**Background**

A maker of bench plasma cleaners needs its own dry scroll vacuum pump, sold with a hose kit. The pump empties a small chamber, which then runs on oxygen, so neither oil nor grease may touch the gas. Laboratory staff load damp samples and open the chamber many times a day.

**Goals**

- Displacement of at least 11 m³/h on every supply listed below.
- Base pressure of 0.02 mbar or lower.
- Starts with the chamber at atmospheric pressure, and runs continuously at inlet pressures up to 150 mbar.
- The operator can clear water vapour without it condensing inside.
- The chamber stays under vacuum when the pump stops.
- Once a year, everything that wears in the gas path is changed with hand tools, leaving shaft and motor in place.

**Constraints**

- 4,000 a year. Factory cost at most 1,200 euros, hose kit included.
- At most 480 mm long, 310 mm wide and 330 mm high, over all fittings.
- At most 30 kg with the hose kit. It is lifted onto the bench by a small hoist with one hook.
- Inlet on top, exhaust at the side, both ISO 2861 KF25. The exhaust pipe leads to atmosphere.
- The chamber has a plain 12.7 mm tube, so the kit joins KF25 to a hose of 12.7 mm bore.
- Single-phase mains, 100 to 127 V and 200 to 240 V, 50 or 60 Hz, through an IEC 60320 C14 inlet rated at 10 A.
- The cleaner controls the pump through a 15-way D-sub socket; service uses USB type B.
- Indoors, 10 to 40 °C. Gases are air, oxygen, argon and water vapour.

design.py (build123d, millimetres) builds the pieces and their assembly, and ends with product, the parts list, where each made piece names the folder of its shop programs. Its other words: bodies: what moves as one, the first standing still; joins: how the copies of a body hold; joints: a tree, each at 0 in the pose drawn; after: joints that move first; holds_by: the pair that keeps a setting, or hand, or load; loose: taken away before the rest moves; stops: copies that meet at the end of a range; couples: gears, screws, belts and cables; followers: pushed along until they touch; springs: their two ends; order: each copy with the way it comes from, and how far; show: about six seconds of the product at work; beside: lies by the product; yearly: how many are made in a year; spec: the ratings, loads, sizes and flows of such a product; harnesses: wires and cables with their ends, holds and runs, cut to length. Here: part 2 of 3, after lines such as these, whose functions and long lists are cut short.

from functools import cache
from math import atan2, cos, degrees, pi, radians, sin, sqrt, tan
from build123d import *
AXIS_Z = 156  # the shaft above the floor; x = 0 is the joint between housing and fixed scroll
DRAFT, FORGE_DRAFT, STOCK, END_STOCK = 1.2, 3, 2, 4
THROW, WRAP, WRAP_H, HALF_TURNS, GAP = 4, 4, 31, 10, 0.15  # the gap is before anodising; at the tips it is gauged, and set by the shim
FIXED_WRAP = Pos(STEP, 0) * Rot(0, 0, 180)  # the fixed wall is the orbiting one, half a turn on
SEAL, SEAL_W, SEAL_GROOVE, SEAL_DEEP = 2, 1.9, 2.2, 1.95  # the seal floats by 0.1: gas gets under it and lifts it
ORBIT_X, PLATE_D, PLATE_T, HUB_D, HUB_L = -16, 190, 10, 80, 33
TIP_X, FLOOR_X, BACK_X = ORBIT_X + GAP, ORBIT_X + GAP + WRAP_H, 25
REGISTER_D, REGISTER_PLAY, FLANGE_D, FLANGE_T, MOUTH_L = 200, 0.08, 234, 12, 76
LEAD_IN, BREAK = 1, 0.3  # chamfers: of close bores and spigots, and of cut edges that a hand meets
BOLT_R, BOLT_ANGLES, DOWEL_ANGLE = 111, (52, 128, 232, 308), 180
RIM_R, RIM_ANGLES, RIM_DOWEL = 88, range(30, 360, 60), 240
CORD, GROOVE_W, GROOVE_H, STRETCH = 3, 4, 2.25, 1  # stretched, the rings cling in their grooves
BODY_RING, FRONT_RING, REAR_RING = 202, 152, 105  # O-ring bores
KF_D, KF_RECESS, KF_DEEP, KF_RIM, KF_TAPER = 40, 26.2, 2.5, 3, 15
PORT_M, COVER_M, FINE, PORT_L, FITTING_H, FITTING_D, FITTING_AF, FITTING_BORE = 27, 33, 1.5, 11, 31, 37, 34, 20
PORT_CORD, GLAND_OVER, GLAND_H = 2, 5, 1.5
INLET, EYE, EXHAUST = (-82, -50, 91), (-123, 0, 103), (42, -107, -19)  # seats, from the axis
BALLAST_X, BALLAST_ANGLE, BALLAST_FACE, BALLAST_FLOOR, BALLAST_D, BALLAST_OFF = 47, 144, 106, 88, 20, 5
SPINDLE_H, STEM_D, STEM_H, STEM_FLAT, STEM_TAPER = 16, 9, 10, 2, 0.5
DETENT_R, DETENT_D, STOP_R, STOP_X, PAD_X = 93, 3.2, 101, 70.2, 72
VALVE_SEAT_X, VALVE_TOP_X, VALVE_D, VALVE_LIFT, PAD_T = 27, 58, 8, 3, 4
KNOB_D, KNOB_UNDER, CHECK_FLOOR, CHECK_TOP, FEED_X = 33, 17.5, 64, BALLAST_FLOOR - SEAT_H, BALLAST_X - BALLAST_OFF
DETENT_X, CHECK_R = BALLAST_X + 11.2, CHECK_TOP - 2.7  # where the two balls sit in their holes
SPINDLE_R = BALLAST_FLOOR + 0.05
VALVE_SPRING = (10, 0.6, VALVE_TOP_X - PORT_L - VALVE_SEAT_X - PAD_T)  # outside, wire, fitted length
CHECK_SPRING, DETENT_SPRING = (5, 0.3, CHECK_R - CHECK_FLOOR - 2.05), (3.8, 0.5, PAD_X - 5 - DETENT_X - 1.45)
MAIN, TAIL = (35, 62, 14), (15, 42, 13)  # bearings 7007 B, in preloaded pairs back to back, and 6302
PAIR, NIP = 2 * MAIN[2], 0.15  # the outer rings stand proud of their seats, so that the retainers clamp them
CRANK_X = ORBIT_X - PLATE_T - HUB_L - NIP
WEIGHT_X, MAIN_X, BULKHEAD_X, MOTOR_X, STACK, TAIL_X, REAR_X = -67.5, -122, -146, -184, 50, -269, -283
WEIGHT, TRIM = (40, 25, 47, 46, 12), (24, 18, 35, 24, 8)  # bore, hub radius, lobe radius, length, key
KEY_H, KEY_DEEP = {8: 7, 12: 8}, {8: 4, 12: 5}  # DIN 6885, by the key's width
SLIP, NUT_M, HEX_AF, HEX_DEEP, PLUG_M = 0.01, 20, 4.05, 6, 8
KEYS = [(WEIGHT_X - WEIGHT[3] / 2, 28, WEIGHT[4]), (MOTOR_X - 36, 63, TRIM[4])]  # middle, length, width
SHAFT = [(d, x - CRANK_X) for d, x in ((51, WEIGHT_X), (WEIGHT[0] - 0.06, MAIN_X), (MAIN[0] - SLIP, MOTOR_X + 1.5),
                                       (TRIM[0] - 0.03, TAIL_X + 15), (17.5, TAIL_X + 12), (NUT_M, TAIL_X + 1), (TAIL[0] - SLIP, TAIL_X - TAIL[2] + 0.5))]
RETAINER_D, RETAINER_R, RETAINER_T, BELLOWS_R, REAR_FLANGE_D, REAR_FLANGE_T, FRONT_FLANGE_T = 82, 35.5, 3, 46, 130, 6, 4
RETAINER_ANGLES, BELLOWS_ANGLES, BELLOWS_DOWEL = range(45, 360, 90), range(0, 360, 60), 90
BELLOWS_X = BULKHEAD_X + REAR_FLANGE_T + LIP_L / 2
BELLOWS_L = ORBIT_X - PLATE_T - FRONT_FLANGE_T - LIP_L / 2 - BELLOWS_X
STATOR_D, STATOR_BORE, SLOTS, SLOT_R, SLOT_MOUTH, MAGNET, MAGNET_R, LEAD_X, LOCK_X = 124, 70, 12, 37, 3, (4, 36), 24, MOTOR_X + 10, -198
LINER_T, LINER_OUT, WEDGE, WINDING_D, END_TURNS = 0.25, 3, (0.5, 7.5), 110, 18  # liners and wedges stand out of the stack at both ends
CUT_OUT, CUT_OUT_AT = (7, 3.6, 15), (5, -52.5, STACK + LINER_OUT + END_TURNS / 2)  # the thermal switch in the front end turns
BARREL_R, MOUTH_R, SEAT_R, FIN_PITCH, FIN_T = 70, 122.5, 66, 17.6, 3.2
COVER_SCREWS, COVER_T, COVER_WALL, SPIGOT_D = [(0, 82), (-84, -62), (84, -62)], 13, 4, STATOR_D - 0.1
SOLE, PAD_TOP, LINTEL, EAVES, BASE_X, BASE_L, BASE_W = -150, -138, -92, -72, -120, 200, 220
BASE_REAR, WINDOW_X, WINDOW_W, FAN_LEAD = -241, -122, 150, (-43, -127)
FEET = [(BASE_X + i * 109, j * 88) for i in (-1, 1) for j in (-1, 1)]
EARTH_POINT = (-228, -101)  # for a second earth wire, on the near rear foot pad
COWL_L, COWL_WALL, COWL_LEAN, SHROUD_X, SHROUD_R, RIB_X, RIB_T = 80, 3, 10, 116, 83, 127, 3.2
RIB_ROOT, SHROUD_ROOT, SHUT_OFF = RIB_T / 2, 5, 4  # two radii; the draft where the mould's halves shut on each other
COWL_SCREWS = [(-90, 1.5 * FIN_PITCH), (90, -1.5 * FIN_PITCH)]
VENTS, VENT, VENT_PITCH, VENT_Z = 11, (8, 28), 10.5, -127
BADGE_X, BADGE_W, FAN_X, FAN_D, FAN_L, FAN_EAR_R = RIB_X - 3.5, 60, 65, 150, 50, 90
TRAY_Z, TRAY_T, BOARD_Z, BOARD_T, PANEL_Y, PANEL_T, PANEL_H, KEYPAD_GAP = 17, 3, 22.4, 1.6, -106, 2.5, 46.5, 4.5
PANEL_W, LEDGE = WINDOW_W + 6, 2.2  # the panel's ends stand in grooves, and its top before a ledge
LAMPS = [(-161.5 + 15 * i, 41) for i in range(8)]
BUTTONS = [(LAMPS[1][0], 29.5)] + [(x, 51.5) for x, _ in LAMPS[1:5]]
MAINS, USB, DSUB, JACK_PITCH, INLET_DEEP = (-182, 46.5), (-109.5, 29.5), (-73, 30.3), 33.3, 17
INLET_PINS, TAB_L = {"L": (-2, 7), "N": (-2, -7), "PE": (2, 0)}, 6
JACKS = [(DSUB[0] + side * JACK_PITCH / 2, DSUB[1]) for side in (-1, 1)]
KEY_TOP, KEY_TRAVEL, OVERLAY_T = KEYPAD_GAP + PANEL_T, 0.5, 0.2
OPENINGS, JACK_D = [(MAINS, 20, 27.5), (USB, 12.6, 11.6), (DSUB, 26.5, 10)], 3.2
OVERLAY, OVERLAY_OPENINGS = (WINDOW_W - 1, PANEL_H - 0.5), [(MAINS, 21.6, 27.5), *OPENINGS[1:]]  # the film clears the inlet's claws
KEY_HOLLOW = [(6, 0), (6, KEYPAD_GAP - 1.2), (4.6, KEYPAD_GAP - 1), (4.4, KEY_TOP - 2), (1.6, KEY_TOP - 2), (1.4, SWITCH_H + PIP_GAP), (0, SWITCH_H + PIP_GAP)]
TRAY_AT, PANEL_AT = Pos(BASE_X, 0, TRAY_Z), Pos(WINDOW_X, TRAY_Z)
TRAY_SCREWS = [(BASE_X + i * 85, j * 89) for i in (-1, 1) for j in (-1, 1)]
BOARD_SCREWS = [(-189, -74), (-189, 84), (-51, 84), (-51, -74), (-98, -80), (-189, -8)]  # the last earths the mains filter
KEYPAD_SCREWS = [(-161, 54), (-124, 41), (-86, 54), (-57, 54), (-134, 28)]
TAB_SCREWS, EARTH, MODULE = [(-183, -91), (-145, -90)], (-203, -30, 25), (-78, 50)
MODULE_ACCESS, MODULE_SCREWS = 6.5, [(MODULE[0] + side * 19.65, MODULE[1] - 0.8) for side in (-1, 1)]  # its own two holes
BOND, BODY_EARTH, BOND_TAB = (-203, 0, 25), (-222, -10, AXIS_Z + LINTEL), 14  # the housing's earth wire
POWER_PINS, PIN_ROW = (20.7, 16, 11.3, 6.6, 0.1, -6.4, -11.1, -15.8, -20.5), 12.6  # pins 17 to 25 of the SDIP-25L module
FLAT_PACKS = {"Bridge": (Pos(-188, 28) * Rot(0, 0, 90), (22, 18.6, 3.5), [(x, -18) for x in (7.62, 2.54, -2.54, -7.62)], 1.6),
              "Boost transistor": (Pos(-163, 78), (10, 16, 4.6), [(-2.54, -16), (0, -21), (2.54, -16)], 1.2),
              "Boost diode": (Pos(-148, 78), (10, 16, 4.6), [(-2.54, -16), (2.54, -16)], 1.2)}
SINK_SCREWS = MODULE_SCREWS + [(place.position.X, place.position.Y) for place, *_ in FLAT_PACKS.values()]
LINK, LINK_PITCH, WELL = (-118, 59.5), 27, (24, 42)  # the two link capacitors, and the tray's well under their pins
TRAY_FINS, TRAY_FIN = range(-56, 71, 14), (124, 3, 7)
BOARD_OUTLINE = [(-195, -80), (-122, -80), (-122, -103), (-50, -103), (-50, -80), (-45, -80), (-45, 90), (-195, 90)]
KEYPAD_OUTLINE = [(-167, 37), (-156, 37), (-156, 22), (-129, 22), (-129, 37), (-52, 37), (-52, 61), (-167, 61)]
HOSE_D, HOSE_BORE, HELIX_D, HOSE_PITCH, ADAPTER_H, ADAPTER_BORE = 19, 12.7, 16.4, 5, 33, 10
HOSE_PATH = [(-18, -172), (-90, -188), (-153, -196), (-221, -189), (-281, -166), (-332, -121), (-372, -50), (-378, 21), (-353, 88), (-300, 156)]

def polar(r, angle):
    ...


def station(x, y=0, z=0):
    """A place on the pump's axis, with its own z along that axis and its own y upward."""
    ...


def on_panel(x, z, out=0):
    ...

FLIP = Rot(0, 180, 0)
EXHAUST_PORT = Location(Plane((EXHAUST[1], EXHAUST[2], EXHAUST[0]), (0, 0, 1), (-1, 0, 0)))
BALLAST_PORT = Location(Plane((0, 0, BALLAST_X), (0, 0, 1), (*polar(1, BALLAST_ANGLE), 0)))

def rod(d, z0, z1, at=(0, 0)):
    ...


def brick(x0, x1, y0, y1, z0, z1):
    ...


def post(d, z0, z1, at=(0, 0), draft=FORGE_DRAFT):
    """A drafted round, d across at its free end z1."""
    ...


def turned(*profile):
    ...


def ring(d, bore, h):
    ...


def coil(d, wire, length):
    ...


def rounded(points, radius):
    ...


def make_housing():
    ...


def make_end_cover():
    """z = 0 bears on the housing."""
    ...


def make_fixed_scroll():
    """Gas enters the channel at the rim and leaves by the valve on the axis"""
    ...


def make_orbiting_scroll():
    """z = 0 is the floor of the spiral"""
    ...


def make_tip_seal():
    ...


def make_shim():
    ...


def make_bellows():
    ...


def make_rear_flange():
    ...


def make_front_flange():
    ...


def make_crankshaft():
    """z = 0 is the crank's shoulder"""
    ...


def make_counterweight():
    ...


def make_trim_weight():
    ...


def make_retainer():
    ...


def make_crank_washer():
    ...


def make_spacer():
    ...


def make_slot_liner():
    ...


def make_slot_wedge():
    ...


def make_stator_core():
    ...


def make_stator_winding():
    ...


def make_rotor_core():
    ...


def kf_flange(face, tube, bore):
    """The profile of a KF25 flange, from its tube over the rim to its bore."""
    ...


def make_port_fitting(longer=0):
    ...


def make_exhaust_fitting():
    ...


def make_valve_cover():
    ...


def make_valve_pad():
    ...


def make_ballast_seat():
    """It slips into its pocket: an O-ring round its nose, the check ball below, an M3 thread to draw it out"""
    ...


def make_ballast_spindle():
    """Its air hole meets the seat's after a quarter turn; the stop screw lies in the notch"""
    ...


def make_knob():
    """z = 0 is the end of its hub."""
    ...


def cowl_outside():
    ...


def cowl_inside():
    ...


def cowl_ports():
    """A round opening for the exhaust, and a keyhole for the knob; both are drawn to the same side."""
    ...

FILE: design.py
def cowl_holes():
    """Key holes over the scroll's screws, the cowl's own two, and the outlets of the cooling air."""
    with BuildPart() as vent:  # in the underside
        for deep in (0, COWL_L - 5):
            side, end = (deep * tan(radians(draft)) for draft in (1, SHUT_OFF))
            with BuildSketch(Plane((0, VENT_Z, COWL_L - deep))):
                RectangleRounded(VENT[0] - 2 * side, VENT[1] - 2 * end, 3 - side)
        loft(ruled=True)
    vents = [place * vent.part for place in GridLocations(VENT_PITCH, 0, VENTS, 1)]
    keys = [post(8, RIB_X, 55, polar(BOLT_R, a), 1) for a in BOLT_ANGLES]
    return [*keys, *(post(7, COWL_L + 2, COWL_L - 6, at, 1) for at in COWL_SCREWS), *vents]


def cowl_notches():
    with BuildPart() as p:  # a notch in each side of the rim
        with BuildSketch(Plane.YZ):
            Polygon((-10, -1), (10, -1), (5, 5), (-5, 5), align=None)
        extrude(amount=150, both=True)
    return p.part


def make_cowl():
    with BuildPart() as p:
        add(cowl_outside())
        add(cowl_inside(), mode=Mode.SUBTRACT)
        add([*cowl_ports(), *cowl_holes(), cowl_notches()], mode=Mode.SUBTRACT)
    return p.part


def make_tray(holes=True):
    """Floor and heat sink of the controller; only its front edge shows."""
    with BuildPart() as p:
        with BuildSketch(Plane((BASE_X, 0, TRAY_Z - TRAY_T))) as s:
            Rectangle(BASE_L - 14, BASE_W - 25)
            Rectangle(BASE_L + 25, 105)
            with Locations((WINDOW_X - BASE_X, PANEL_Y)):
                Rectangle(WINDOW_W - 1, 20, align=(Align.CENTER, Align.MIN))
            fillet(s.vertices(), 3.5)
        extrude(amount=TRAY_T, taper=DRAFT)
        add([post(7, TRAY_Z, BOARD_Z, at) for at in BOARD_SCREWS] + [post(8, TRAY_Z, z, at) for *at, z in (EARTH, BOND)])
        add([post(7, TRAY_Z - TRAY_T, TRAY_Z - 6, at) for at in TAB_SCREWS + SINK_SCREWS])
        with BuildSketch(Plane((BASE_X, 0, TRAY_Z - TRAY_T))):
            with Locations([(0, y) for y in TRAY_FINS]):
                SlotOverall(*TRAY_FIN[:2])
        extrude(amount=-TRAY_FIN[2], taper=3)
        for wall, way, taper, mode in ((TRAY_T, -1, 3, Mode.ADD), (0, 1, -3, Mode.SUBTRACT)):
            with BuildSketch(Plane((*LINK, TRAY_Z - TRAY_T))):
                RectangleRounded(WELL[0] + 2 * wall, WELL[1] + 2 * wall, 3 + wall)
            extrude(amount=way * TRAY_T, taper=taper, mode=mode)
        if holes:
            add([rod(3, 0, BOARD_Z, at) for at in BOARD_SCREWS + TAB_SCREWS + SINK_SCREWS] + [rod(4, 0, z, at) for *at, z in (EARTH, BOND)], mode=Mode.SUBTRACT)
            add([rod(4.5, 0, TRAY_Z, at) for at in TRAY_SCREWS], mode=Mode.SUBTRACT)
    return own(p.part, TRAY_AT)


def own(part, place):
    """A piece that was laid out among its neighbours, about its own origin."""
    return Part([(place.inverse() * part).solid()])


def panel_face(width, height, openings):
    with BuildSketch() as s:
        with Locations((WINDOW_X, TRAY_Z + PANEL_H / 2)):
            RectangleRounded(width, height, 1)
        for at, w, h in openings:
            with Locations(at):
                RectangleRounded(w, h, 0.5, mode=Mode.SUBTRACT)
        with Locations(*JACKS):
            Circle(JACK_D / 2, mode=Mode.SUBTRACT)
    return s.sketch


def make_panel():
    """z = 0 is its face."""
    with BuildPart() as p:
        with BuildSketch(Plane.XY.offset(-PANEL_T)):
            add(panel_face(PANEL_W, PANEL_H, OPENINGS))
            for places, d in ((BUTTONS, 12), (LAMPS, 3.3)):
                with Locations(*places):
                    Circle(d / 2, mode=Mode.SUBTRACT)
        extrude(amount=PANEL_T)
        add([post(5, -PANEL_T, -PANEL_T - KEYPAD_GAP, at, 1) for at in KEYPAD_SCREWS])
        add([post(1.7, -9, -1.4, at, 0.6) for at in KEYPAD_SCREWS], mode=Mode.SUBTRACT)
        for x, y in TAB_SCREWS:  # forked feet
            with BuildSketch(Plane((x, TRAY_Z + 1.5, -PANEL_T), (1, 0, 0), (0, 0, -1))):
                with GridLocations(10.2, 0, 2, 1):
                    Rectangle(7, 3)
            extrude(amount=y - PANEL_Y + 2, taper=0.6)
    return own(p.part, PANEL_AT)


def make_overlay():
    """A clear film that seals the keys and lamps."""
    with BuildPart() as p:
        extrude(panel_face(*OVERLAY, OVERLAY_OPENINGS), OVERLAY_T)
    return own(p.part, PANEL_AT)


def make_key():
    """A silicone key behind the overlay."""
    return turned((0, KEY_TOP), (5.3, KEY_TOP), (5.8, KEY_TOP - 0.5), (5.8, KEYPAD_GAP), (7, KEYPAD_GAP), (7, 0), *KEY_HOLLOW)


def board(outline, screws, d):
    with BuildPart() as p:
        with BuildSketch():
            add(rounded(outline, 1))
            with Locations(*screws):
                Circle(d / 2, mode=Mode.SUBTRACT)
        extrude(amount=BOARD_T)
    return p.part


def make_drive_board():
    with BuildPart() as p:  # with the holes for the sockets' legs and the power parts' pins and screws
        add(board(BOARD_OUTLINE, BOARD_SCREWS + [(x, PANEL_Y + 12.1) for x, _ in JACKS], 3.2))
        add([rod(2.3, 0, BOARD_T, (USB[0] + side * 6, PANEL_Y + 10)) for side in (-1, 1)], mode=Mode.SUBTRACT)
        add([rod(1.5, 0, BOARD_T, (MODULE[0] + x, MODULE[1] + PIN_ROW)) for x in POWER_PINS] + [rod(MODULE_ACCESS, 0, BOARD_T, at) for at in SINK_SCREWS], mode=Mode.SUBTRACT)
        add([place * rod(d, 0, BOARD_T, at) for place, _, legs, d in FLAT_PACKS.values() for at in legs], mode=Mode.SUBTRACT)
    return own(p.part, Pos(BASE_X, 0))


def make_keypad_board():
    with BuildPart() as p:
        add(board(KEYPAD_OUTLINE, KEYPAD_SCREWS, 2.5))
        add([rod(0.9, 0, BOARD_T, (x + side * 1.27, z)) for x, z in LAMPS for side in (-1, 1)], mode=Mode.SUBTRACT)
    return own(p.part, PANEL_AT)


def make_hose_adapter():
    r, bore = HOSE_BORE / 2, ADAPTER_BORE / 2
    return turned((bore, BREAK - ADAPTER_H), (bore + BREAK, -ADAPTER_H), (r - 0.5, -ADAPTER_H), (r, 0.5 - ADAPTER_H), *kf_flange(0, HOSE_BORE, ADAPTER_BORE))


def make_centring_ring():
    with BuildPart() as p:  # KF25: lips of 26, web of 3.9
        add([Pos(0, 0, -4) * ring(26, 24, 8), Pos(0, 0, -1.95) * ring(29, 24, 3.9)])
        add(o_ring(28, 5), mode=Mode.SUBTRACT)
    return p.part


# Bought parts
def o_ring(bore, cord):
    return Solid.make_torus((bore + cord) / 2, cord / 2)


def hexagon(flats, z0, z1):
    with BuildPart() as p:
        with BuildSketch(Plane.XY.offset(z0)):
            RegularPolygon(flats / 2, 6, major_radius=False)
        extrude(amount=z1 - z0)
    return p.part


def cap_screw(d, length):
    return rod(d, -length, 0) + rod({4: 7, 5: 8.5, 6: 10}[d], 0, d) - hexagon(d - 1, d / 2, d)


def pan_screw(d, length, head, high):
    return turned((0, -length), (d / 2, -length), (d / 2, 0), (head / 2, 0), (head / 2, high / 2), (head / 3, high), (0, high))


def button_screw(d, length):
    return turned((0, -length), (d / 2, -length), (d / 2, 0), (0.875 * d, 0), (0.8 * d, 0.22 * d), (0.35 * d, 0.55 * d), (0, 0.55 * d)) - hexagon(0.625 * d, d / 4, d)


def set_screw(d, length):
    return rod(d, -length, 0) - hexagon(d / 2, -2, 0)


def bearing(bore, d, wide):
    return ring(bore + 0.32 * (d - bore), bore, wide), ring(d, bore + 0.34 * (d - bore), wide)


def parallel_key(length, width):
    with BuildPart() as p:
        with BuildSketch(Plane((0, 0, 0), (0, 0, 1), (0, -1, 0))):
            SlotOverall(length, width)
        extrude(amount=KEY_H[width])
    return p.part


def make_eye():
    with BuildPart() as p:
        add(turned((0, -13), (4, -13), (4, 0), (10.5, 0), (10.5, 6), (5, 11), (0, 11)))
        add(Pos(0, 0, 21.5) * Rot(90, 0, 0) * o_ring(17, 8))
    return p.part


def make_fan_frame():
    with BuildPart() as p:
        with BuildSketch():
            with PolarLocations(FAN_EAR_R - 8, 4):
                SlotOverall(28, 12)
            with PolarLocations(FAN_EAR_R, 4):
                Circle(2, mode=Mode.SUBTRACT)
            Circle(FAN_D / 2 - 1, mode=Mode.SUBTRACT)
        extrude(amount=3)
        add([ring(FAN_D, FAN_D - 8, FAN_L), rod(50, FAN_L - 8, FAN_L), rod(8, 10, FAN_L)])
        with BuildSketch(Plane.XY.offset(FAN_L - 3)):
            with PolarLocations(FAN_D / 4, 6):
                Rectangle(FAN_D / 2 - 2, 4)
        extrude(amount=3)
        add([Pos(0, 0, FAN_L - 3) * ring(d, d - 4, 3) for d in range(70, 130, 18)])
    return p.part


def make_fan_rotor():
    with BuildPart() as p:
        add(ring(50, 8.1, 31.5))
        with PolarLocations(45, 7):
            add(Pos(0, 0, 16) * Rot(50, 0, 0) * brick(-23, 23, -15, 15, -0.8, 0.8))
    return p.part


def make_mains_inlet():
    with BuildPart() as p:  # IEC 60320 C14, snapped in
        add([brick(-12, 12, -15.2, 15.2, OVERLAY_T, 2.5), brick(-9.8, 9.8, -13.5, 13.5, -INLET_DEEP, 0), brick(-10.7, 10.7, -4, 4, -PANEL_T - 2, -PANEL_T)])
        with BuildSketch(Plane.XY.offset(-14)):
            add(rounded([(-8, -12), (3, -12), (8, -7), (8, 7), (3, 12), (-8, 12)], 1.5))
        extrude(amount=17, mode=Mode.SUBTRACT)
        for x, y in INLET_PINS.values():  # a pin in front, a 4.8 tab behind
            add([brick(x - 2, x + 2, y - 1, y + 1, -14, -1), brick(x - 2.4, x + 2.4, y - 0.4, y + 0.4, -INLET_DEEP - TAB_L, -INLET_DEEP)])
    return p.part


def make_power_module():
    return brick(-22.2, 22.2, -11, 11, 0, BOARD_Z - TRAY_Z) - [rod(3.4, 0, 9, (x - MODULE[0], y - MODULE[1])) for x, y in MODULE_SCREWS]


def flat_pack(name):
    place, (width, length, thick), legs, hole = FLAT_PACKS[name]
    half = hole / 2 - 0.2
    with BuildPart() as p:
        add(brick(-width / 2, width / 2, 3.5 - length, 3.5, 0, thick) - rod(3.2, 0, thick))
        for x, y in legs:
            add([brick(x - half, x + half, y, 3.5 - length, 2.4, 2.9), brick(x - half, x + half, y - 0.25, y + 0.25, 2.4, 8)])
    return Pos(0, 0, TRAY_Z) * place * p.part


def d_shape(w, h, z0, z1):
    with BuildPart() as p:
        with BuildSketch(Plane.XY.offset(z0)):
            add(rounded([(-w / 2, h / 2), (h / 6 - w / 2, -h / 2), (w / 2 - h / 6, -h / 2), (w / 2, h / 2)], h / 4))
        extrude(amount=z1 - z0)
    return p.part


def make_dsub():
    with BuildPart() as p:  # DA-15; z = 0 is its flange
        add([brick(-19.6, 19.6, -6.3, 6.2, -12, 0), d_shape(25.4, 8, 0, 6)])
        add([rod(3, -6, 0, (side * JACK_PITCH / 2, 0)) for side in (-1, 1)], mode=Mode.SUBTRACT)
    return p.part


def hose_line():
    return Edge.make_spline([Vector(x - HOSE_PATH[0][0], y - HOSE_PATH[0][1]) for x, y in HOSE_PATH])


def make_hose_wire():
    path = hose_line()
    steps = round(path.length / HOSE_PITCH) * 6
    coils = Edge.make_spline([Plane(path @ (i / steps), (0, 0, 1), path % (i / steps)).from_local_coords(polar(HELIX_D / 2, 60 * i)) for i in range(2, steps - 1)])
    with BuildPart() as p:
        with BuildSketch(Plane(coils @ 0, z_dir=coils % 0)):
            RegularPolygon(0.6, 4)
        sweep(path=Wire([coils.trim(i / 40, (i + 1) / 40) for i in range(40)]), is_frenet=True)
    return p.part


def make_hose():
    path = hose_line()
    with BuildPart() as p:
        for run, d, bore, mode in ((path, HOSE_D, HOSE_BORE, Mode.ADD), (path.trim(0.001, 1), HELIX_D + 1.4, HELIX_D - 1.4, Mode.SUBTRACT)):
            with BuildSketch(Plane(run @ 0, z_dir=run % 0)):  # the wall, then the room of its wire
                Circle(d / 2)
                Circle(bore / 2, mode=Mode.SUBTRACT)
            sweep(path=run, mode=mode)
    return p.part


def make_clamp():
    """KF25: flanks of 15 degrees, 9.8 wide at the flanges' rim."""
    root, bore = 22.25, 15.5
    half = [4.9 + (KF_D / 2 - r) * tan(radians(KF_TAPER)) for r in (root, bore)]
    with BuildPart() as p:
        with BuildSketch():
            Circle(27)
            add(rounded([(12, -24), (36, -5), (36, 5), (12, 24)], 4))
            add(rounded([(-39, -17), (-15, -17), (-15, 14), (-39, 14)], 3))
        extrude(amount=8, both=True)
        fillet(p.edges().group_by(Axis.Z)[0] + p.edges().group_by(Axis.Z)[-1], 1.2)
        add(turned((0, -9), (bore, -9), (bore, -half[1]), (root, -half[0]), (root, half[0]), (bore, half[1]), (bore, 9), (0, 9)), mode=Mode.SUBTRACT)
        add([brick(-40, 0, -2, 2, -9, 9), brick(0, 26, -0.4, 0.4, -9, 9), brick(-40, -29, -18, 15, -2.8, 2.8)], mode=Mode.SUBTRACT)
        add([brick(27, 37, -9, 9, z - 0.25, z + 0.25) for z in (-3, 3)], mode=Mode.SUBTRACT)
        add([rod(d, z, 9, at) for at in ((30, 0), (-33, 8)) for d, z in ((4, -8), (8, 8))])
        add(Pos(-33, 8) * Rot(90, 0, 0) * rod(5, -4, 46))
    return p.part


def make_wing_nut():
    with BuildPart() as p:
        add(post(10, 0, 18))
        with BuildSketch(Plane.XZ):
            Polygon((3, 10), (9, 15), (14, 25), (14, 30), (5, 30), (3, 18), align=None)
            mirror(about=Plane.YZ)
        extrude(amount=1.6, both=True)
        add(rod(5, 0, 30), mode=Mode.SUBTRACT)
    return p.part


def make_clip_band():
    """The screw lies along y through the origin."""
    with BuildPart() as p:
        add(Pos(17.5, 0, -5) * ring(28, 26.6, 10))
        add([Pos(17.5, 0) * Rot(0, 0, a) * brick(12, 15, -0.7, 0.7, -3, 3) for a in range(-126, 127, 14)], mode=Mode.SUBTRACT)
        add([Rot(90, 0, 0) * rod(10, -8, 8), brick(0, 5.5, -7, 7, -5.5, 5.5)])
        add(Rot(90, 0, 0) * rod(7, -7, 8), mode=Mode.SUBTRACT)
    return p.part


def make_clip_screw():
    with BuildPart() as p:
        add([rod(7, -7, 8), rod(9.5, 8, 9.5), hexagon(8, 9.5, 14)])
        add(brick(-5, 5, -0.6, 0.6, 12, 14), mode=Mode.SUBTRACT)
    return p.part


if __name__ == "__main__":
    pump, orbit = station(0), station(0, 0, THROW)
    ballast, exhaust, inlet = pump * BALLAST_PORT, pump * EXHAUST_PORT, Pos(0, 0, AXIS_Z) * Pos(INLET)
    feed, detent = ballast * Pos(-BALLAST_OFF, 0), pump * Pos(*polar(DETENT_R, BALLAST_ANGLE))
    stator, liner, wedge = station(MOTOR_X - STACK), make_slot_liner(), make_slot_wedge()
    keypad_out = -PANEL_T - KEYPAD_GAP
    sink_tops = [BOARD_Z, BOARD_Z] + [TRAY_Z + body[2] for _, body, *_ in FLAT_PACKS.values()]
    clamp = Pos(-191, -284, 8) * Rot(0, 0, 6)
    clips = [Pos(x, y, 5) * Rot(0, 0, 35) * Rot(0, -38, 0) for x, y in ((83, -208), (118, -231))]
    seal, retainer, key, band, worm = make_tip_seal(), make_retainer(), make_key(), make_clip_band(), make_clip_screw()
    main_inner, main_outer = bearing(*MAIN)
    tail_inner, tail_outer = bearing(*TAIL)
    bearings = [station(MAIN_X - PAIR), station(MAIN_X - MAIN[2]), station(CRANK_X, 0, THROW), station(CRANK_X + MAIN[2], 0, THROW)]
    earths = [Pos(EARTH), Pos(BOND) * Pos(0, 0, 0.8), Pos(BODY_EARTH) * FLIP]
    retainers = [station(MAIN_X), station(CRANK_X, 0, THROW) * FLIP]
    m3, m4, m5, m6 = pan_screw(3, 8, 5.6, 2.4), cap_screw(4, 10), cap_screw(5, 16), cap_screw(6, 25)
    lamp = turned((0, 0), (1.9, 0), (1.9, 1), (1.5, 1), (1.5, 3.7), (1, 4.8), (0, 5.2)) + [brick(x - 0.25, x + 0.25, -0.25, 0.25, -4, 0) for x in (-1.27, 1.27)]
    assembly = Compound(children=[
        Location((0, 0, AXIS_Z)) * make_housing(),  # Housing-1
        station(REAR_X) * make_end_cover(),  # End cover-1
        *[station(REAR_X - COVER_WALL, *at) * FLIP * cap_screw(6, 16) for at in COVER_SCREWS],  # Cover screw
        station(REAR_X - COVER_T) * FLIP * button_screw(PLUG_M, 10),  # Cover plug-1
        Pos(0, 0, AXIS_Z) * Pos(EYE) * Rot(0, 0, -27) * make_eye(),  # Lifting eye-1
        *[Pos(*at) * (rod(16, 0, AXIS_Z + SOLE) + rod(4, 0, 19)) for at in FEET],  # Foot
        Pos(*EARTH_POINT, AXIS_Z + PAD_TOP) * button_screw(4, 8),  # Bonding screw-1
        inlet * Rot(0, 0, 35) * make_port_fitting(),  # Port fitting-1
        exhaust * Rot(0, 0, 35) * make_exhaust_fitting(),  # Exhaust fitting-1
        *[place * Pos(0, 0, -GLAND_H / 2) * o_ring(PORT_M, PORT_CORD) for place in (inlet, exhaust)],  # Port O-ring
        stator * make_stator_core(),  # Stator core-1
        *[stator * slot * liner for slot in PolarLocations(0, SLOTS)],  # Slot liner
        *[stator * slot * wedge for slot in PolarLocations(0, SLOTS)],  # Slot wedge
        stator * make_stator_winding(),  # Stator winding-1
        stator * Pos(CUT_OUT_AT) * Box(*CUT_OUT),  # Thermal switch-1
        Pos(LOCK_X, 0, AXIS_Z - BARREL_R) * FLIP * set_screw(6, 10),  # Stator screw-1
        station(MOTOR_X - STACK) * make_rotor_core(),  # Rotor core-1
        *[station(MOTOR_X - STACK / 2) * Rot(0, 0, a) * Pos(MAGNET_R, 0) * Box(*MAGNET, STACK) for a in range(0, 360, 90)],  # Magnet
        station(CRANK_X) * make_crankshaft(),  # Crankshaft-1
        station(KEYS[0][0], 0, KEY_DEEP[WEIGHT[4]] - WEIGHT[0] / 2) * parallel_key(*KEYS[0][1:]),  # Weight key-1
        station(KEYS[1][0], 0, KEY_DEEP[TRIM[4]] - TRIM[0] / 2) * parallel_key(*KEYS[1][1:]),  # Rotor key-1
        station(WEIGHT_X - WEIGHT[3]) * make_counterweight(),  # Counterweight-1
        Pos(WEIGHT_X - WEIGHT[3] / 2, 0, AXIS_Z + SHAFT[1][0] / 2 + 6) * set_screw(6, 6),  # Weight screw-1
        station(MOTOR_X - STACK - TRIM[3]) * make_trim_weight(),  # Trim weight-1
        station(MOTOR_X - STACK - TRIM[3] - 10) * (hexagon(30, 0, 10) - rod(NUT_M, 0, 10)),  # Shaft nut-1
        station(MOTOR_X) * make_spacer(),  # Spacer-1
        *[place * main_inner for place in bearings],  # Bearing inner
        *[place * main_outer for place in bearings],  # Bearing outer
        station(TAIL_X - TAIL[2]) * tail_inner,  # Tail bearing inner-1
        station(TAIL_X - TAIL[2]) * tail_outer,  # Tail bearing outer-1
        station(TAIL_X) * ring(21, TAIL[0] + 0.3, 1),  # Wave spring-1
        *[place * retainer for place in retainers],  # Retainer
        *[place * Pos(*polar(RETAINER_R, a), RETAINER_T) * m4 for place in retainers for a in RETAINER_ANGLES],  # Retainer screw
        orbit * Pos(0, 0, CRANK_X + 2 * MAIN[2]) * make_crank_washer(),  # Crank washer-1
        orbit * Pos(0, 0, CRANK_X + 2 * MAIN[2] + 6) * turned((0, -20), (4, -20), (4, -4.96), (8.96, 0), (0, 0)),  # Crank screw-1
        station(BULKHEAD_X) * make_rear_flange(),  # Rear flange-1
        station(BULKHEAD_X + GROOVE_H / 2) * o_ring(REAR_RING, CORD),  # Rear O-ring-1
        *[station(BULKHEAD_X + REAR_FLANGE_T, *polar(BELLOWS_R, a)) * m5 for a in BELLOWS_ANGLES],  # Bellows screw
        station(BELLOWS_X) * Rot(-degrees(atan2(THROW, BELLOWS_L)), 0, 0) * make_bellows(),  # Bellows-1
        orbit * Pos(0, 0, ORBIT_X - PLATE_T - FRONT_FLANGE_T) * make_front_flange(),  # Front flange-1
        orbit * Pos(0, 0, ORBIT_X - PLATE_T + GROOVE_H / 2) * o_ring(FRONT_RING, CORD),  # Front O-ring-1
        *[place * rod(4, 0, 12) for place in (station(BULKHEAD_X - 7, *polar(BELLOWS_R, BELLOWS_DOWEL)), orbit * Pos(*polar(RIM_R, RIM_DOWEL), ORBIT_X - 14))],  # Bellows dowel
        orbit * Pos(0, 0, ORBIT_X) * make_orbiting_scroll(),  # Orbiting scroll-1
        *[orbit * Pos(*polar(RIM_R, a), ORBIT_X - 4.5) * m4 for a in RIM_ANGLES],  # Rim screw
        *[place * seal for place in (orbit * Pos(0, 0, FLOOR_X - SEAL), station(ORBIT_X) * FIXED_WRAP)],  # Tip seal
        pump * make_shim(),  # Shim-1
        pump * make_fixed_scroll(),  # Fixed scroll-1
        station(GROOVE_H / 2) * o_ring(BODY_RING, CORD),  # Scroll O-ring-1
        station(-10, *polar(BOLT_R, DOWEL_ANGLE)) * rod(5, 0, 30),  # Scroll dowel-1
        *[station(FLANGE_T, *polar(BOLT_R, a)) * m6 for a in BOLT_ANGLES],  # Scroll screw
        station(VALVE_SEAT_X) * make_valve_pad(),  # Valve pad-1
        station(VALVE_SEAT_X + PAD_T) * coil(*VALVE_SPRING),  # Valve spring-1
        station(VALVE_TOP_X) * make_valve_cover(),  # Valve cover-1
        station(VALVE_TOP_X - GLAND_H / 2) * o_ring(COVER_M, PORT_CORD),  # Valve O-ring-1
        feed * Pos(0, 0, CHECK_FLOOR) * coil(*CHECK_SPRING),  # Check spring-1
        feed * Pos(0, 0, CHECK_R) * Sphere(3),  # Check ball-1
        feed * Pos(0, 0, CHECK_TOP) * make_ballast_seat(),  # Ballast seat-1
        feed * Pos(0, 0, SPINDLE_R - 0.575) * o_ring(6, 1.5),  # Ballast O-ring-1
        ballast * Pos(0, 0, SPINDLE_R) * make_ballast_spindle(),  # Ballast spindle-1
        station(STOP_X, *polar(STOP_R, BALLAST_ANGLE)) * cap_screw(4, 16),  # Stop screw-1
        detent * Pos(0, 0, DETENT_X) * Sphere(2),  # Detent ball-1
        detent * Pos(0, 0, PAD_X - 5 - DETENT_SPRING[2]) * coil(*DETENT_SPRING),  # Detent spring-1
        detent * Pos(0, 0, PAD_X) * set_screw(5, 5),  # Detent screw-1
        ballast * Pos(0, 0, SPINDLE_R + SPINDLE_H) * make_knob(),  # Ballast knob-1
        ballast * Pos(0, 0, SPINDLE_R + SPINDLE_H + 1) * ring(14.5, 13.65, 5),  # Knob clip-1
        pump * make_cowl(),  # Cowl-1
        *[station(COWL_L, *at) * (ring(10, 5.3, 1) + ring(7, 5.3, -COWL_WALL)) for at in COWL_SCREWS],  # Cowl sleeve
        *[station(COWL_L + 1, *at) * cap_screw(5, 12) for at in COWL_SCREWS],  # Cowl screw
        station(FAN_X) * make_fan_frame(),  # Fan frame-1
        station(FAN_X + 10) * make_fan_rotor(),  # Fan rotor-1
        *[station(FAN_X, *polar(FAN_EAR_R, a)) * FLIP * pan_screw(3.5, 12, 6.6, 2.9) for a in range(0, 360, 90)],  # Fan screw
        TRAY_AT * make_tray(),  # Tray-1
        *[Pos(*at, TRAY_Z - TRAY_T) * FLIP * m4 for at in TRAY_SCREWS],  # Tray screw
        Pos(BASE_X, 0, BOARD_Z) * make_drive_board(),  # Drive board-1
        Pos(*MODULE, TRAY_Z) * make_power_module(),  # Power module-1
        flat_pack("Bridge"),  # Bridge-1
        flat_pack("Boost transistor"),  # Boost transistor-1
        flat_pack("Boost diode"),  # Boost diode-1
        *[Pos(*at, z) * pan_screw(3, 10, 5.6, 2.4) for at, z in zip(SINK_SCREWS, sink_tops)],  # Module screw
        *[Pos(*at, BOARD_Z + BOARD_T) * m3 for at in BOARD_SCREWS],  # Board screw
        *[place * Pos(0, 0, 0.8) * pan_screw(4, 8, 8, 3.1) for place in earths],  # Earth screw
        *[place * ring(8, 4.3, 0.8) for place in earths],  # Earth washer
        Pos(BOND) * (ring(8, 4.3, 0.8) + brick(-3.15, 3.15, 2.4, BOND_TAB, 0, 0.8)),  # Earth tab-1
        on_panel(WINDOW_X, TRAY_Z) * make_panel(),  # Panel-1
        on_panel(WINDOW_X, TRAY_Z) * make_overlay(),  # Overlay-1
        *[Pos(*at, TRAY_Z + 3) * m3 for at in TAB_SCREWS],  # Panel screw
        on_panel(WINDOW_X, TRAY_Z, keypad_out - BOARD_T) * make_keypad_board(),  # Keypad board-1
        *[on_panel(*at, keypad_out - BOARD_T) * FLIP * pan_screw(2.2, 6.5, 4.2, 1.8) for at in KEYPAD_SCREWS],  # Keypad screw
        on_panel(*BUTTONS[0], keypad_out) * key,  # Stop key-1
        on_panel(*BUTTONS[1], keypad_out) * key,  # Start key-1
        *[on_panel(*at, keypad_out) * key for at in BUTTONS[2:]],  # Speed key
        *[on_panel(*at, -5.3) * lamp for at in LAMPS],  # Lamp
        on_panel(*MAINS) * make_mains_inlet(),  # Mains inlet-1
        on_panel(*USB) * (brick(-6, 6, -5.5, 5.5, -16, 0.3) - brick(-4.2, 4.2, -3.8, 3.8, -8, 1)),  # USB socket-1
        on_panel(*USB, 0.3) * (brick(-5.6, 5.6, -5.2, 5.2, 0, 1.5) + brick(-4.2, 4.2, -3.8, 3.8, -6, 0)),  # USB cap-1
        on_panel(*DSUB, -PANEL_T) * make_dsub(),  # Logic socket-1
        on_panel(*DSUB) * (d_shape(29.5, 12.5, 0.2, 6) - d_shape(25.4, 8, 0, 6 - PANEL_T)),  # Logic cap-1
        *[on_panel(*at, OVERLAY_T) * (hexagon(5, 0, 3.8) + rod(3, -7, 0) - rod(2.5, 0.5, 5)) for at in JACKS],  # Jack screw
        Pos(LEAD_X, 0, AXIS_Z - BARREL_R) * turned((5, -2), (9, -2), (9, 0), (7, 0), (7, 12.6), (7.8, 12.6), (7, 14), (5, 14)),  # Motor grommet-1
        station(0, *FAN_LEAD) * turned((4.8, -8.2), (6, -8.2), (6.8, -6.7), (6, -6.7), (6, 0), (7.5, 0), (7.5, 1.5), (4.8, 1.5)),  # Fan grommet-1
        Pos(*HOSE_PATH[0], HOSE_D / 2) * make_hose(),  # Hose-1
        Pos(*HOSE_PATH[0], HOSE_D / 2) * make_hose_wire(),  # Hose wire-1
        Pos(11, -248) * FLIP * make_hose_adapter(),  # Hose adapter-1
        Pos(-86, -267, 4) * make_centring_ring(),  # Centring ring-1
        Pos(-86, -267, 4) * o_ring(28, 5),  # Centring O-ring-1
        clamp * make_clamp(),  # Clamp-1
        clamp * Pos(-33, -17) * Rot(90, 0, 0) * make_wing_nut(),  # Clamp nut-1
        *[place * band for place in clips],  # Hose clip
        *[place * Rot(90, 0, 0) * worm for place in clips],  # Clip screw
    ])


def copies(name, last, first=1):
    return [f"{name}-{i}" for i in range(first, last + 1)]


def made(folder, material, finish, *threads):
    return {"folder": folder, "material": material, "finish": finish, **({"threads": list(threads)} if threads else {})}


def bought(name, material, finish, grams, *threads):
    return {"bought": name, "material": material, "finish": finish, "grams": grams, **({"threads": list(threads)} if threads else {})}


def thread(male, d, pitch, z0, z1, place=Pos()):
    return {"male": male, "d": d, "pitch": pitch, "from": list((place * Pos(0, 0, z0)).position), "to": list((place * Pos(0, 0, z1)).position)}


def put(names, way=None, travel=60, **words):
    return {"put": [names] if isinstance(names, str) else names, **({"from": way, "travel": travel} if way else {}), **words}


def spot(x, y=0, z=0):
    return [x, y, AXIS_Z + z]


def in_ballast(r, x=BALLAST_X):
    return spot(x, *polar(r, BALLAST_ANGLE))


def socket(ref, of="Drive board-1"):
    return {"board": of, "ref": ref}


def inlet_tabs(*pins):
    x, y, z = MAINS[0] + INLET_PINS[pins[0]][0], PANEL_Y + INLET_DEEP + TAB_L, MAINS[1]
    return {"on": "Mains inlet-1", "by": "spade 4.8", "at": [x, y, z], "out": FAR, "row": UP, "pins": {pin: [x, y, z + INLET_PINS[pin][1]] for pin in pins}}


FORE, AFT, NEAR, FAR, UP, DOWN = [1, 0, 0], [-1, 0, 0], [0, -1, 0], [0, 1, 0], [0, 0, 1], [0, 0, -1]
OUTWARD = [0, *polar(1, BALLAST_ANGLE)]
CAST, STAINLESS, BRIGHT, FKM = "aluminium", "stainless steel 304", "stainless steel", "rubber FKM"
FAN, CLIP, CLAMP = "round axial fan 150 x 50 with guard and tacho lead, 24 V 6 W", "worm-drive hose clip 16-27", "KF25 hinged clamp with wing nut"
PAIRED = "angular-contact ball bearing 7007 B-2RS, 35 x 62 x 14, matched for a light preload"
HOSE = "clear PVC vacuum hose with steel wire helix, 12.7 x 19"
FAN_JOINT, FAN_WIRES = [25, -10, 38], [("+24V", "AWG24 red", 0.25), ("FAN", "AWG24 black", 0.25), ("TACHO", "AWG24 yellow", 0.01)]
POWER_PARTS = [f"{name}-1" for name in ("Power module", *FLAT_PACKS)]
KEY_COPIES = {"stop": "Stop key-1", "start": "Start key-1", "standby": "Speed key-1", "faster": "Speed key-2", "slower": "Speed key-3"}

product = {
    "name": "Dry scroll vacuum pump with hose kit",
    "yearly": 4000,
    "pieces": {
        "Housing": made("housing", "aluminium A356", CAST, thread(False, PORT_M, FINE, 0, -PORT_L - 2, Pos(INLET))),
        "End cover": made("end_cover", "aluminium A380", CAST),
        "Tray": made("tray", "aluminium A380", CAST),
        "Cowl": made("cowl", "PC-ABS V0", "#7f8785 plastic"),
        "Fixed scroll": made("fixed_scroll", "aluminium 6061-T6", "aluminium", thread(False, PORT_M, FINE, 0, -PORT_L - 2, EXHAUST_PORT),
                             thread(False, COVER_M, FINE, VALVE_TOP_X, VALVE_TOP_X - PORT_L - 2)),

        "Orbiting scroll": made("orbiting_scroll", "aluminium 6061-T6", "aluminium"),
        "Tip seal": made("tip_seal", "PTFE slideway liner", "#b08a55 plastic"),
        "Shim": made("shim", STAINLESS, BRIGHT),
        "Bellows": made("bellows", "stainless steel 316L", BRIGHT),
        "Rear flange": made("rear_flange", STAINLESS, BRIGHT),
        "Front flange": made("front_flange", STAINLESS, BRIGHT),
        "Crankshaft": made("crankshaft", "alloy steel 42CrMo4", "steel"),
        "Counterweight": made("counterweight", "cast iron", "black paint"),
        "Trim weight": made("trim_weight", "brass CC754S", "brass"),
        "Retainer": made("retainer", "structural steel S355", "zinc steel"),
        "Crank washer": made("crank_washer", "free-cutting steel 11SMnPb30", "blackened steel"),
        "Spacer": made("spacer", "mild steel S235", "blackened steel"),
        "Stator core": made("stator_core", "electrical steel M400-50A", "steel"),
        "Stator winding": made("stator_winding", "copper winding", "copper"),
        "Slot liner": made("slot_liner", "aramid paper", "#e9e2c8 plastic"),
        "Slot wedge": made("slot_wedge", "aramid paper", "#e9e2c8 plastic"),
        "Rotor core": made("rotor_core", "electrical steel M400-50A", "steel"),
        "Port fitting": made("port_fitting", STAINLESS, BRIGHT, thread(True, PORT_M, FINE, -4.5, -PORT_L)),
        "Exhaust fitting": made("exhaust_fitting", STAINLESS, BRIGHT, thread(True, PORT_M, FINE, -4.5, -PORT_L)),
        "Valve cover": made("valve_cover", STAINLESS, BRIGHT, thread(True, COVER_M, FINE, -4.5, -PORT_L)),
        "Valve pad": made("valve_pad", FKM, "black rubber"),
        "Valve spring": made("valve_spring", STAINLESS, BRIGHT),
        "Check spring": made("check_spring", STAINLESS, BRIGHT),
        "Detent spring": made("detent_spring", STAINLESS, BRIGHT),
        "Ballast seat": made("ballast_seat", STAINLESS, BRIGHT),
        "Ballast spindle": made("ballast_spindle", STAINLESS, BRIGHT),
        "Ballast knob": made("knob", "acetal (POM)", "black plastic"),
        "Panel": made("panel", "PC-ABS V0", "#d3d8d3 plastic"),
        "Overlay": made("overlay", "polyester film", "clear"),
        "Start key": made("key", "silicone", "#6dbb2c plastic"),
        "Stop key": made("key", "silicone", "#ee4850 plastic"),
        "Speed key": made("key", "silicone", "#c9cfcc plastic"),
        "Drive board": made("drive_board", "FR4", "green plastic"),
        "Keypad board": made("keypad_board", "FR4", "green plastic"),
        "Hose adapter": made("hose_adapter", STAINLESS, BRIGHT),
        "Centring ring": made("centring_ring", STAINLESS, BRIGHT),
        **{name: {"bought": size} for name, size in {
            "Cover screw": "ISO4762 M6x16", "Scroll screw": "ISO4762 M6x25", "Bellows screw": "ISO4762 M5x16", "Cowl screw": "ISO4762 M5x12",
            "Retainer screw": "ISO4762 M4x10", "Rim screw": "ISO4762 M4x10", "Tray screw": "ISO4762 M4x10", "Crank screw": "ISO10642 M8x20",
            "Board screw": "ISO7045 M3x8", "Panel screw": "ISO7045 M3x8", "Earth screw": "ISO7045 M4x8", "Bonding screw": "ISO7380 M4x8",
            "Fan screw": "TAPPING 3.5x12", "Keypad screw": "TAPPING 2.2x6.5", "Weight screw": "ISO4026 M6x6", "Stator screw": "ISO4026 M6x10",
            "Module screw": "ISO7045 M3x10", "Detent screw": "ISO4026 M5x5", "Stop screw": "ISO4762 M4x16", "Cover plug": "ISO7380 M8x10",
            "Shaft nut": "ISO4035 M20x1.5", "Bellows dowel": "ISO2338 4x12", "Scroll dowel": "ISO2338 5x30",
            "Tail bearing inner": "BEARING 6302", "Tail bearing outer": "BEARING 6302", "Detent ball": "BALL 4", "Lamp": "LED 3"}.items()},
        **{f"{name} O-ring": {"bought": f"ORING {bore}x{cord}", "material": FKM, "finish": "#23683f rubber"} for name, bore, cord in (
            ("Port", PORT_M, PORT_CORD), ("Valve", COVER_M, PORT_CORD), ("Rear", REAR_RING, CORD), ("Front", FRONT_RING, CORD),
            ("Scroll", BODY_RING, CORD), ("Ballast", 6, 1.5), ("Centring", 28, 5))},
        "Lifting eye": bought("lifting eye bolt M8", "steel C45", "zinc steel", 56, thread(True, 8, 1.25, 0, -13)),
        "Foot": bought("rubber buffer foot 16 x 6 with M4 stud", "rubber NR", "black rubber", 5, thread(True, 4, 0.7, 6, 19)),
        "Magnet": bought("NdFeB block magnet 50 x 36 x 4, 150 C grade", "magnet NdFeB", "nickel", 54),
        "Weight key": bought("parallel key DIN 6885 12 x 8 x 28", "steel C45", "steel", 19),
        "Rotor key": bought("parallel key DIN 6885 8 x 7 x 63", "steel C45", "steel", 27),
        "Bearing inner": bought(PAIRED, "bearing steel 100Cr6", "steel", 65),
        "Bearing outer": bought(PAIRED, "bearing steel 100Cr6", "steel", 85),
        "Thermal switch": bought("sleeved thermal switch for windings, opens at 130 C, 250 V", "PPS-GF40", "white plastic", 2),
        "Knob clip": bought("spring ring clip for push-on knobs, 13.5 x 5", "spring steel", "blackened steel", 0.7),
        "Cowl sleeve": bought("flanged compression limiter for M5, 7 x 3", "brass C360", "brass", 1),
        "Wave spring": bought("bearing preload wave washer 21 x 15.3, 2 high when free", "spring steel", "steel", 0.5),
        "Earth washer": bought("serrated lock washer DIN 6798 for M4", "spring steel", "zinc steel", 0.3),
        "Earth tab": bought("earth tab 6.3 x 0.8 with a hole for M4", "brass C260", "tin", 0.6),
        "Check ball": bought("FKM valve ball 6", FKM, "black rubber", 0.2),
        "Fan frame": bought(FAN, "PBT-GF30 V0", "black plastic", 260),
        "Fan rotor": bought(FAN, "PBT-GF30 V0", "black plastic", 140),
        "Power module": bought("three-phase IGBT power module SDIP-25L with over-current trip, 600 V 14 A", "epoxy moulding compound", "black plastic", 13),
        "Bridge": bought("bridge rectifier GBU, 600 V 15 A", "epoxy moulding compound", "black plastic", 4),
        "Boost transistor": bought("MOSFET TO-220F, insulated, 600 V 0.1 ohm", "epoxy moulding compound", "black plastic", 2),
        "Boost diode": bought("SiC diode TO-220F, insulated, 600 V 6 A", "epoxy moulding compound", "black plastic", 2),
        "Mains inlet": bought("IEC 60320 C14 snap-in inlet, 250 V 10 A", "PA6 V0", "black plastic", 10),
        "USB socket": bought("USB-B socket, right angle", "brass C260", "nickel", 4),
        "USB cap": bought("USB-B dust cap", "silicone", "black rubber", 0.5),
        "Logic socket": bought("D-sub 15-way connector, right angle", "steel DC01", "nickel", 12,
                               *(thread(False, 3, 0.5, 0, -6, Pos(x - DSUB[0], 0)) for x, _ in JACKS)),
        "Logic cap": bought("D-sub 15-way dust cap", "TPE", "black rubber", 1),
        "Jack screw": bought("D-sub jack screw M3", "brass C360", "nickel", 1, thread(True, 3, 0.5, 0, -7)),
        "Motor grommet": bought("sleeve grommet 14 x 10", "rubber NBR", "black rubber", 1),
        "Fan grommet": bought("sleeve grommet 12 x 9.6", "rubber NBR", "black rubber", 0.5),
        "Hose": bought(HOSE, "PVC", "clear", 115),
        "Hose wire": bought(HOSE, "spring steel", "zinc steel", 35),
        "Clamp": bought(CLAMP, "aluminium A380", "chrome", 70, thread(True, 5, 0.8, 20, 46, Pos(-33, 8) * Rot(90, 0, 0))),
        "Clamp nut": bought(CLAMP, "zinc", "nickel", 14, thread(False, 5, 0.8, 0, 18)),
        "Hose clip": bought(CLIP, STAINLESS, BRIGHT, 8),
        "Clip screw": bought(CLIP, "cold-heading steel C10C", "brass", 7),
    },
    "bodies": {
        "frame": ["Housing-1"],
        "shaft": ["Crankshaft-1", "Rotor core-1", *copies("Magnet", 4), "Weight key-1", "Rotor key-1", "Counterweight-1", "Weight screw-1", "Trim weight-1",
                  "Shaft nut-1", "Spacer-1", *copies("Bearing inner", 4), "Tail bearing inner-1", "Wave spring-1", "Crank washer-1", "Crank screw-1"],
        "scroll": ["Orbiting scroll-1", "Tip seal-1", *copies("Bearing outer", 4, 3), "Retainer-2", *copies("Retainer screw", 8, 5), "Front flange-1",
                   "Front O-ring-1", "Bellows dowel-2", *copies("Rim screw", 6)],
        "pad": ["Valve pad-1"],
        "check ball": ["Check ball-1"],
        "knob": ["Ballast spindle-1", "Ballast knob-1", "Knob clip-1"],
        "detent ball": ["Detent ball-1"],
        "impeller": ["Fan rotor-1"],
        "USB cap": ["USB cap-1"],
        "logic cap": ["Logic cap-1"],
        **{f"{name} key": [key] for name, key in KEY_COPIES.items()},
    },
    "joins": [
        *[[a, b, "press"] for a, b in (
            ("Stator core-1", "Housing-1"), ("Tail bearing outer-1", "End cover-1"), ("Scroll dowel-1", "Housing-1"), ("Bellows dowel-1", "Housing-1"),
            ("Bellows dowel-2", "Orbiting scroll-1"), ("Tip seal-1", "Orbiting scroll-1"), ("Tip seal-2", "Fixed scroll-1"))],
        *[[outer, "Housing-1", "press"] for outer in copies("Bearing outer", 2)],
        *[[outer, "Orbiting scroll-1", "press"] for outer in copies("Bearing outer", 4, 3)],  # the scroll is warmed to 120 C and slips on
        ["Knob clip-1", "Ballast knob-1", "clamp"], ["Ballast knob-1", "Ballast spindle-1", "press"],  # a push fit, 0.07 tight on the smooth stem
        ["Centring O-ring-1", "Centring ring-1", "snap"],  # stretched over the rim into its groove
        *[[grommet, "Housing-1", "snap"] for grommet in ("Motor grommet-1", "Fan grommet-1")],
        *[[screw, tapped, "glue"] for screws, tapped in (  # screwed in with threadlocker, and can be undone
            (["Shaft nut-1", "Crank screw-1"], "Crankshaft-1"), (["Weight screw-1"], "Counterweight-1"), (["Detent screw-1"], "Fixed scroll-1"),
            (["Stator screw-1", *copies("Retainer screw", 4)], "Housing-1"), (copies("Retainer screw", 8, 5), "Orbiting scroll-1"),
            (copies("Rim screw", 6), "Front flange-1")) for screw in screws],
        *[[magnet, "Rotor core-1", "glue"] for magnet in copies("Magnet", 4)],
        *[[lamp, "Keypad board-1", "solder"] for lamp in copies("Lamp", 8)],
        *[[part, "Drive board-1", "solder"] for part in (*POWER_PARTS, "USB socket-1", "Logic socket-1")],
        *[[liner, "Stator core-1", "glue"] for liner in copies("Slot liner", SLOTS)],  # the varnish bonds the whole stator
        *[[part, "Stator winding-1", "glue"] for part in (*copies("Slot liner", SLOTS), *copies("Slot wedge", SLOTS), "Thermal switch-1")],
        ["Overlay-1", "Panel-1", "glue"],
        ["Bellows-1", "Rear flange-1", "weld"],
        ["Mains inlet-1", "Panel-1", "snap"],
    ],
    "joints": [
        {"name": "motor", "type": "hinge", "on": "frame", "moves": "shaft", "at": spot(MAIN_X), "axis": FORE},
        {"name": "orbit", "type": "hinge", "on": "shaft", "moves": "scroll", "at": spot(CRANK_X, 0, THROW), "axis": FORE},
        {"name": "exhaust valve", "type": "slide", "on": "frame", "moves": "pad", "at": spot(VALVE_SEAT_X), "axis": FORE, "range": [0, VALVE_LIFT], "holds_by": "load"},
        {"name": "check valve", "type": "slide", "on": "frame", "moves": "check ball", "at": in_ballast(CHECK_R, FEED_X), "axis": OUTWARD, "range": [-1, 0], "holds_by": "load"},
        {"name": "ballast", "type": "hinge", "on": "frame", "moves": "knob", "at": in_ballast(SPINDLE_R), "axis": OUTWARD, "range": [0, 90],
         "holds_by": ["Detent ball-1", "Ballast spindle-1"]},
        {"name": "detent", "type": "slide", "on": "frame", "moves": "detent ball", "at": in_ballast(DETENT_R, DETENT_X), "axis": FORE, "range": [0, 0.8]},
        {"name": "fan", "type": "hinge", "on": "frame", "moves": "impeller", "at": spot(FAN_X), "axis": FORE},
        *[{"name": f"{cap} off", "type": "slide", "on": "frame", "moves": cap, "at": [x, PANEL_Y, z], "axis": NEAR, "range": [0, 12], "loose": True}
          for cap, (x, z) in (("USB cap", USB), ("logic cap", DSUB))],
        *[{"name": name, "type": "slide", "on": "frame", "moves": f"{name} key", "at": [x, PANEL_Y, z], "axis": FAR, "range": [0, KEY_TRAVEL], "holds_by": "hand"}
          for name, (x, z) in zip(KEY_COPIES, BUTTONS)],
    ],
    # No gears: the welded bellows is stiff in twist, so the scroll orbits without turning
    "couples": [{"follows": "orbit", "drive": "motor", "ratio": -1, "between": ["Front flange-1", "Bellows-1"]}],
    "followers": [{"joint": "detent", "between": ["Detent ball-1", "Ballast spindle-1"], "toward": -1}],
    "stops": [
        {"joint": "exhaust valve", "at": 0, "between": ["Valve pad-1", "Fixed scroll-1"]},
        {"joint": "exhaust valve", "at": VALVE_LIFT, "between": ["Valve pad-1", "Valve cover-1"]},
        {"joint": "check valve", "at": 0, "between": ["Check ball-1", "Ballast seat-1"]},
        *[{"joint": "ballast", "at": at, "between": ["Ballast spindle-1", "Stop screw-1"]} for at in (0, 90)],
        *[{"joint": name, "at": at, "between": [key, other]} for name, key in KEY_COPIES.items() for at, other in ((0, "Panel-1"), (KEY_TRAVEL, "Keypad board-1"))],
    ],
    "springs": [
        {"copy": "Bellows-1", "from": ["frame", spot(BELLOWS_X)], "to": ["scroll", spot(BELLOWS_X + BELLOWS_L, 0, THROW)]},
        {"copy": "Valve spring-1", "from": ["pad", spot(VALVE_SEAT_X + PAD_T)], "to": ["frame", spot(VALVE_TOP_X - PORT_L)]},
        {"copy": "Check spring-1", "from": ["frame", in_ballast(CHECK_FLOOR, FEED_X)], "to": ["check ball", in_ballast(CHECK_FLOOR + CHECK_SPRING[2], FEED_X)]},
        {"copy": "Detent spring-1", "from": ["detent ball", in_ballast(DETENT_R, PAD_X - 5 - DETENT_SPRING[2])], "to": ["frame", in_ballast(DETENT_R, PAD_X - 5)]},
    ],
    "harnesses": [
        {"name": "Mains", "after": "Mains inlet-1",
         "ends": {"inlet": inlet_tabs("L", "N"), "drive": socket("J1")},
         "runs": [["inlet", 58, [-178, -56, 52], [-164, -60, 60], "drive"]],
         "wires": [["L", "inlet.L", "drive.1", "1 mm2 brown", 9], ["N", "inlet.N", "drive.2", "1 mm2 blue", 9]]},
        {"name": "Earth", "after": "Earth screw-1",
         "ends": {"inlet": inlet_tabs("PE"), "stud": {"on": "Earth screw-1", "by": "ring M4", "at": list(EARTH), "out": NEAR}},
         "runs": [["inlet", 62, [-182, -60, 37], [-198, -56, 29], "stud"]],
         "wires": [["PE", "inlet.PE", "stud.1", "1 mm2 green-yellow"]]},
        {"name": "Bond", "after": "Earth screw-3",
         "ends": {"housing": {"on": "Earth screw-3", "by": "ring M4", "at": list(BODY_EARTH), "out": FAR, "row": DOWN},
                  "tray": {"on": "Earth tab-1", "by": "spade 6.3", "at": [BOND[0], BOND[1] + BOND_TAB, BOND[2] + 0.4], "out": FAR}},
         "runs": [["housing", 115, [-222, 35, 56], [-208, 50, 38], "tray"]],
         "wires": [["PE", "housing.1", "tray.1", "1 mm2 green-yellow"]]},
        {"name": "Keypad", "after": "Mains inlet-1",
         "ends": {"keys": socket("J1", "Keypad board-1"), "drive": socket("J3")},
         "runs": [["keys", 78, [-100, -68, 52], "drive"]],
         "wires": [[net, f"drive.{pin}", f"keys.{pin}", f"AWG26 {colour}", 0.03]
                   for pin, (net, colour) in enumerate((("+5V", "red"), ("GND", "black"), ("SDA", "white"), ("SCL", "yellow")), 1)]},
        {"name": "Motor", "after": "Motor grommet-1",
         "ends": {"stator": {"on": "Stator winding-1", "by": "lead", "at": spot(LEAD_X, -1.5, -WINDING_D / 2), "out": DOWN, "row": FORE, "pitch": 2.5},
                  "drive": {**socket("J2"), "fitted_in_place": True}},
         "runs": [["stator", 210, [LEAD_X, -1.5, 80], [-150, 4, 64], [-104, 14, 56], [-84, 56, 60], "drive"]],
         "wires": [[net, f"stator.{i + 1}", f"drive.{2 * i + 1}", f"0.5 mm2 silicone {colour}", 2.5]
                   for i, (net, colour) in enumerate(zip("UVW", ("brown", "black", "grey")))]},
        {"name": "Cut-out", "after": "Motor grommet-1",
         "ends": {"switch": {"on": "Thermal switch-1", "by": "lead", "at": spot(LEAD_X, 2.8, CUT_OUT_AT[1] - CUT_OUT[1] / 2), "out": DOWN, "row": FORE, "pitch": 1.5},
                  "drive": {**socket("J9"), "fitted_in_place": True}},
         "runs": [["switch", 155, [LEAD_X, 2.8, 80], [-165, 26, 62], [-130, 26, 54], "drive"]],
         "wires": [[net, f"switch.{pin}", f"drive.{pin}", "AWG24 PTFE 600 V white", 0.01] for pin, net in enumerate(("+3V3H", "COOL"), 1)]},
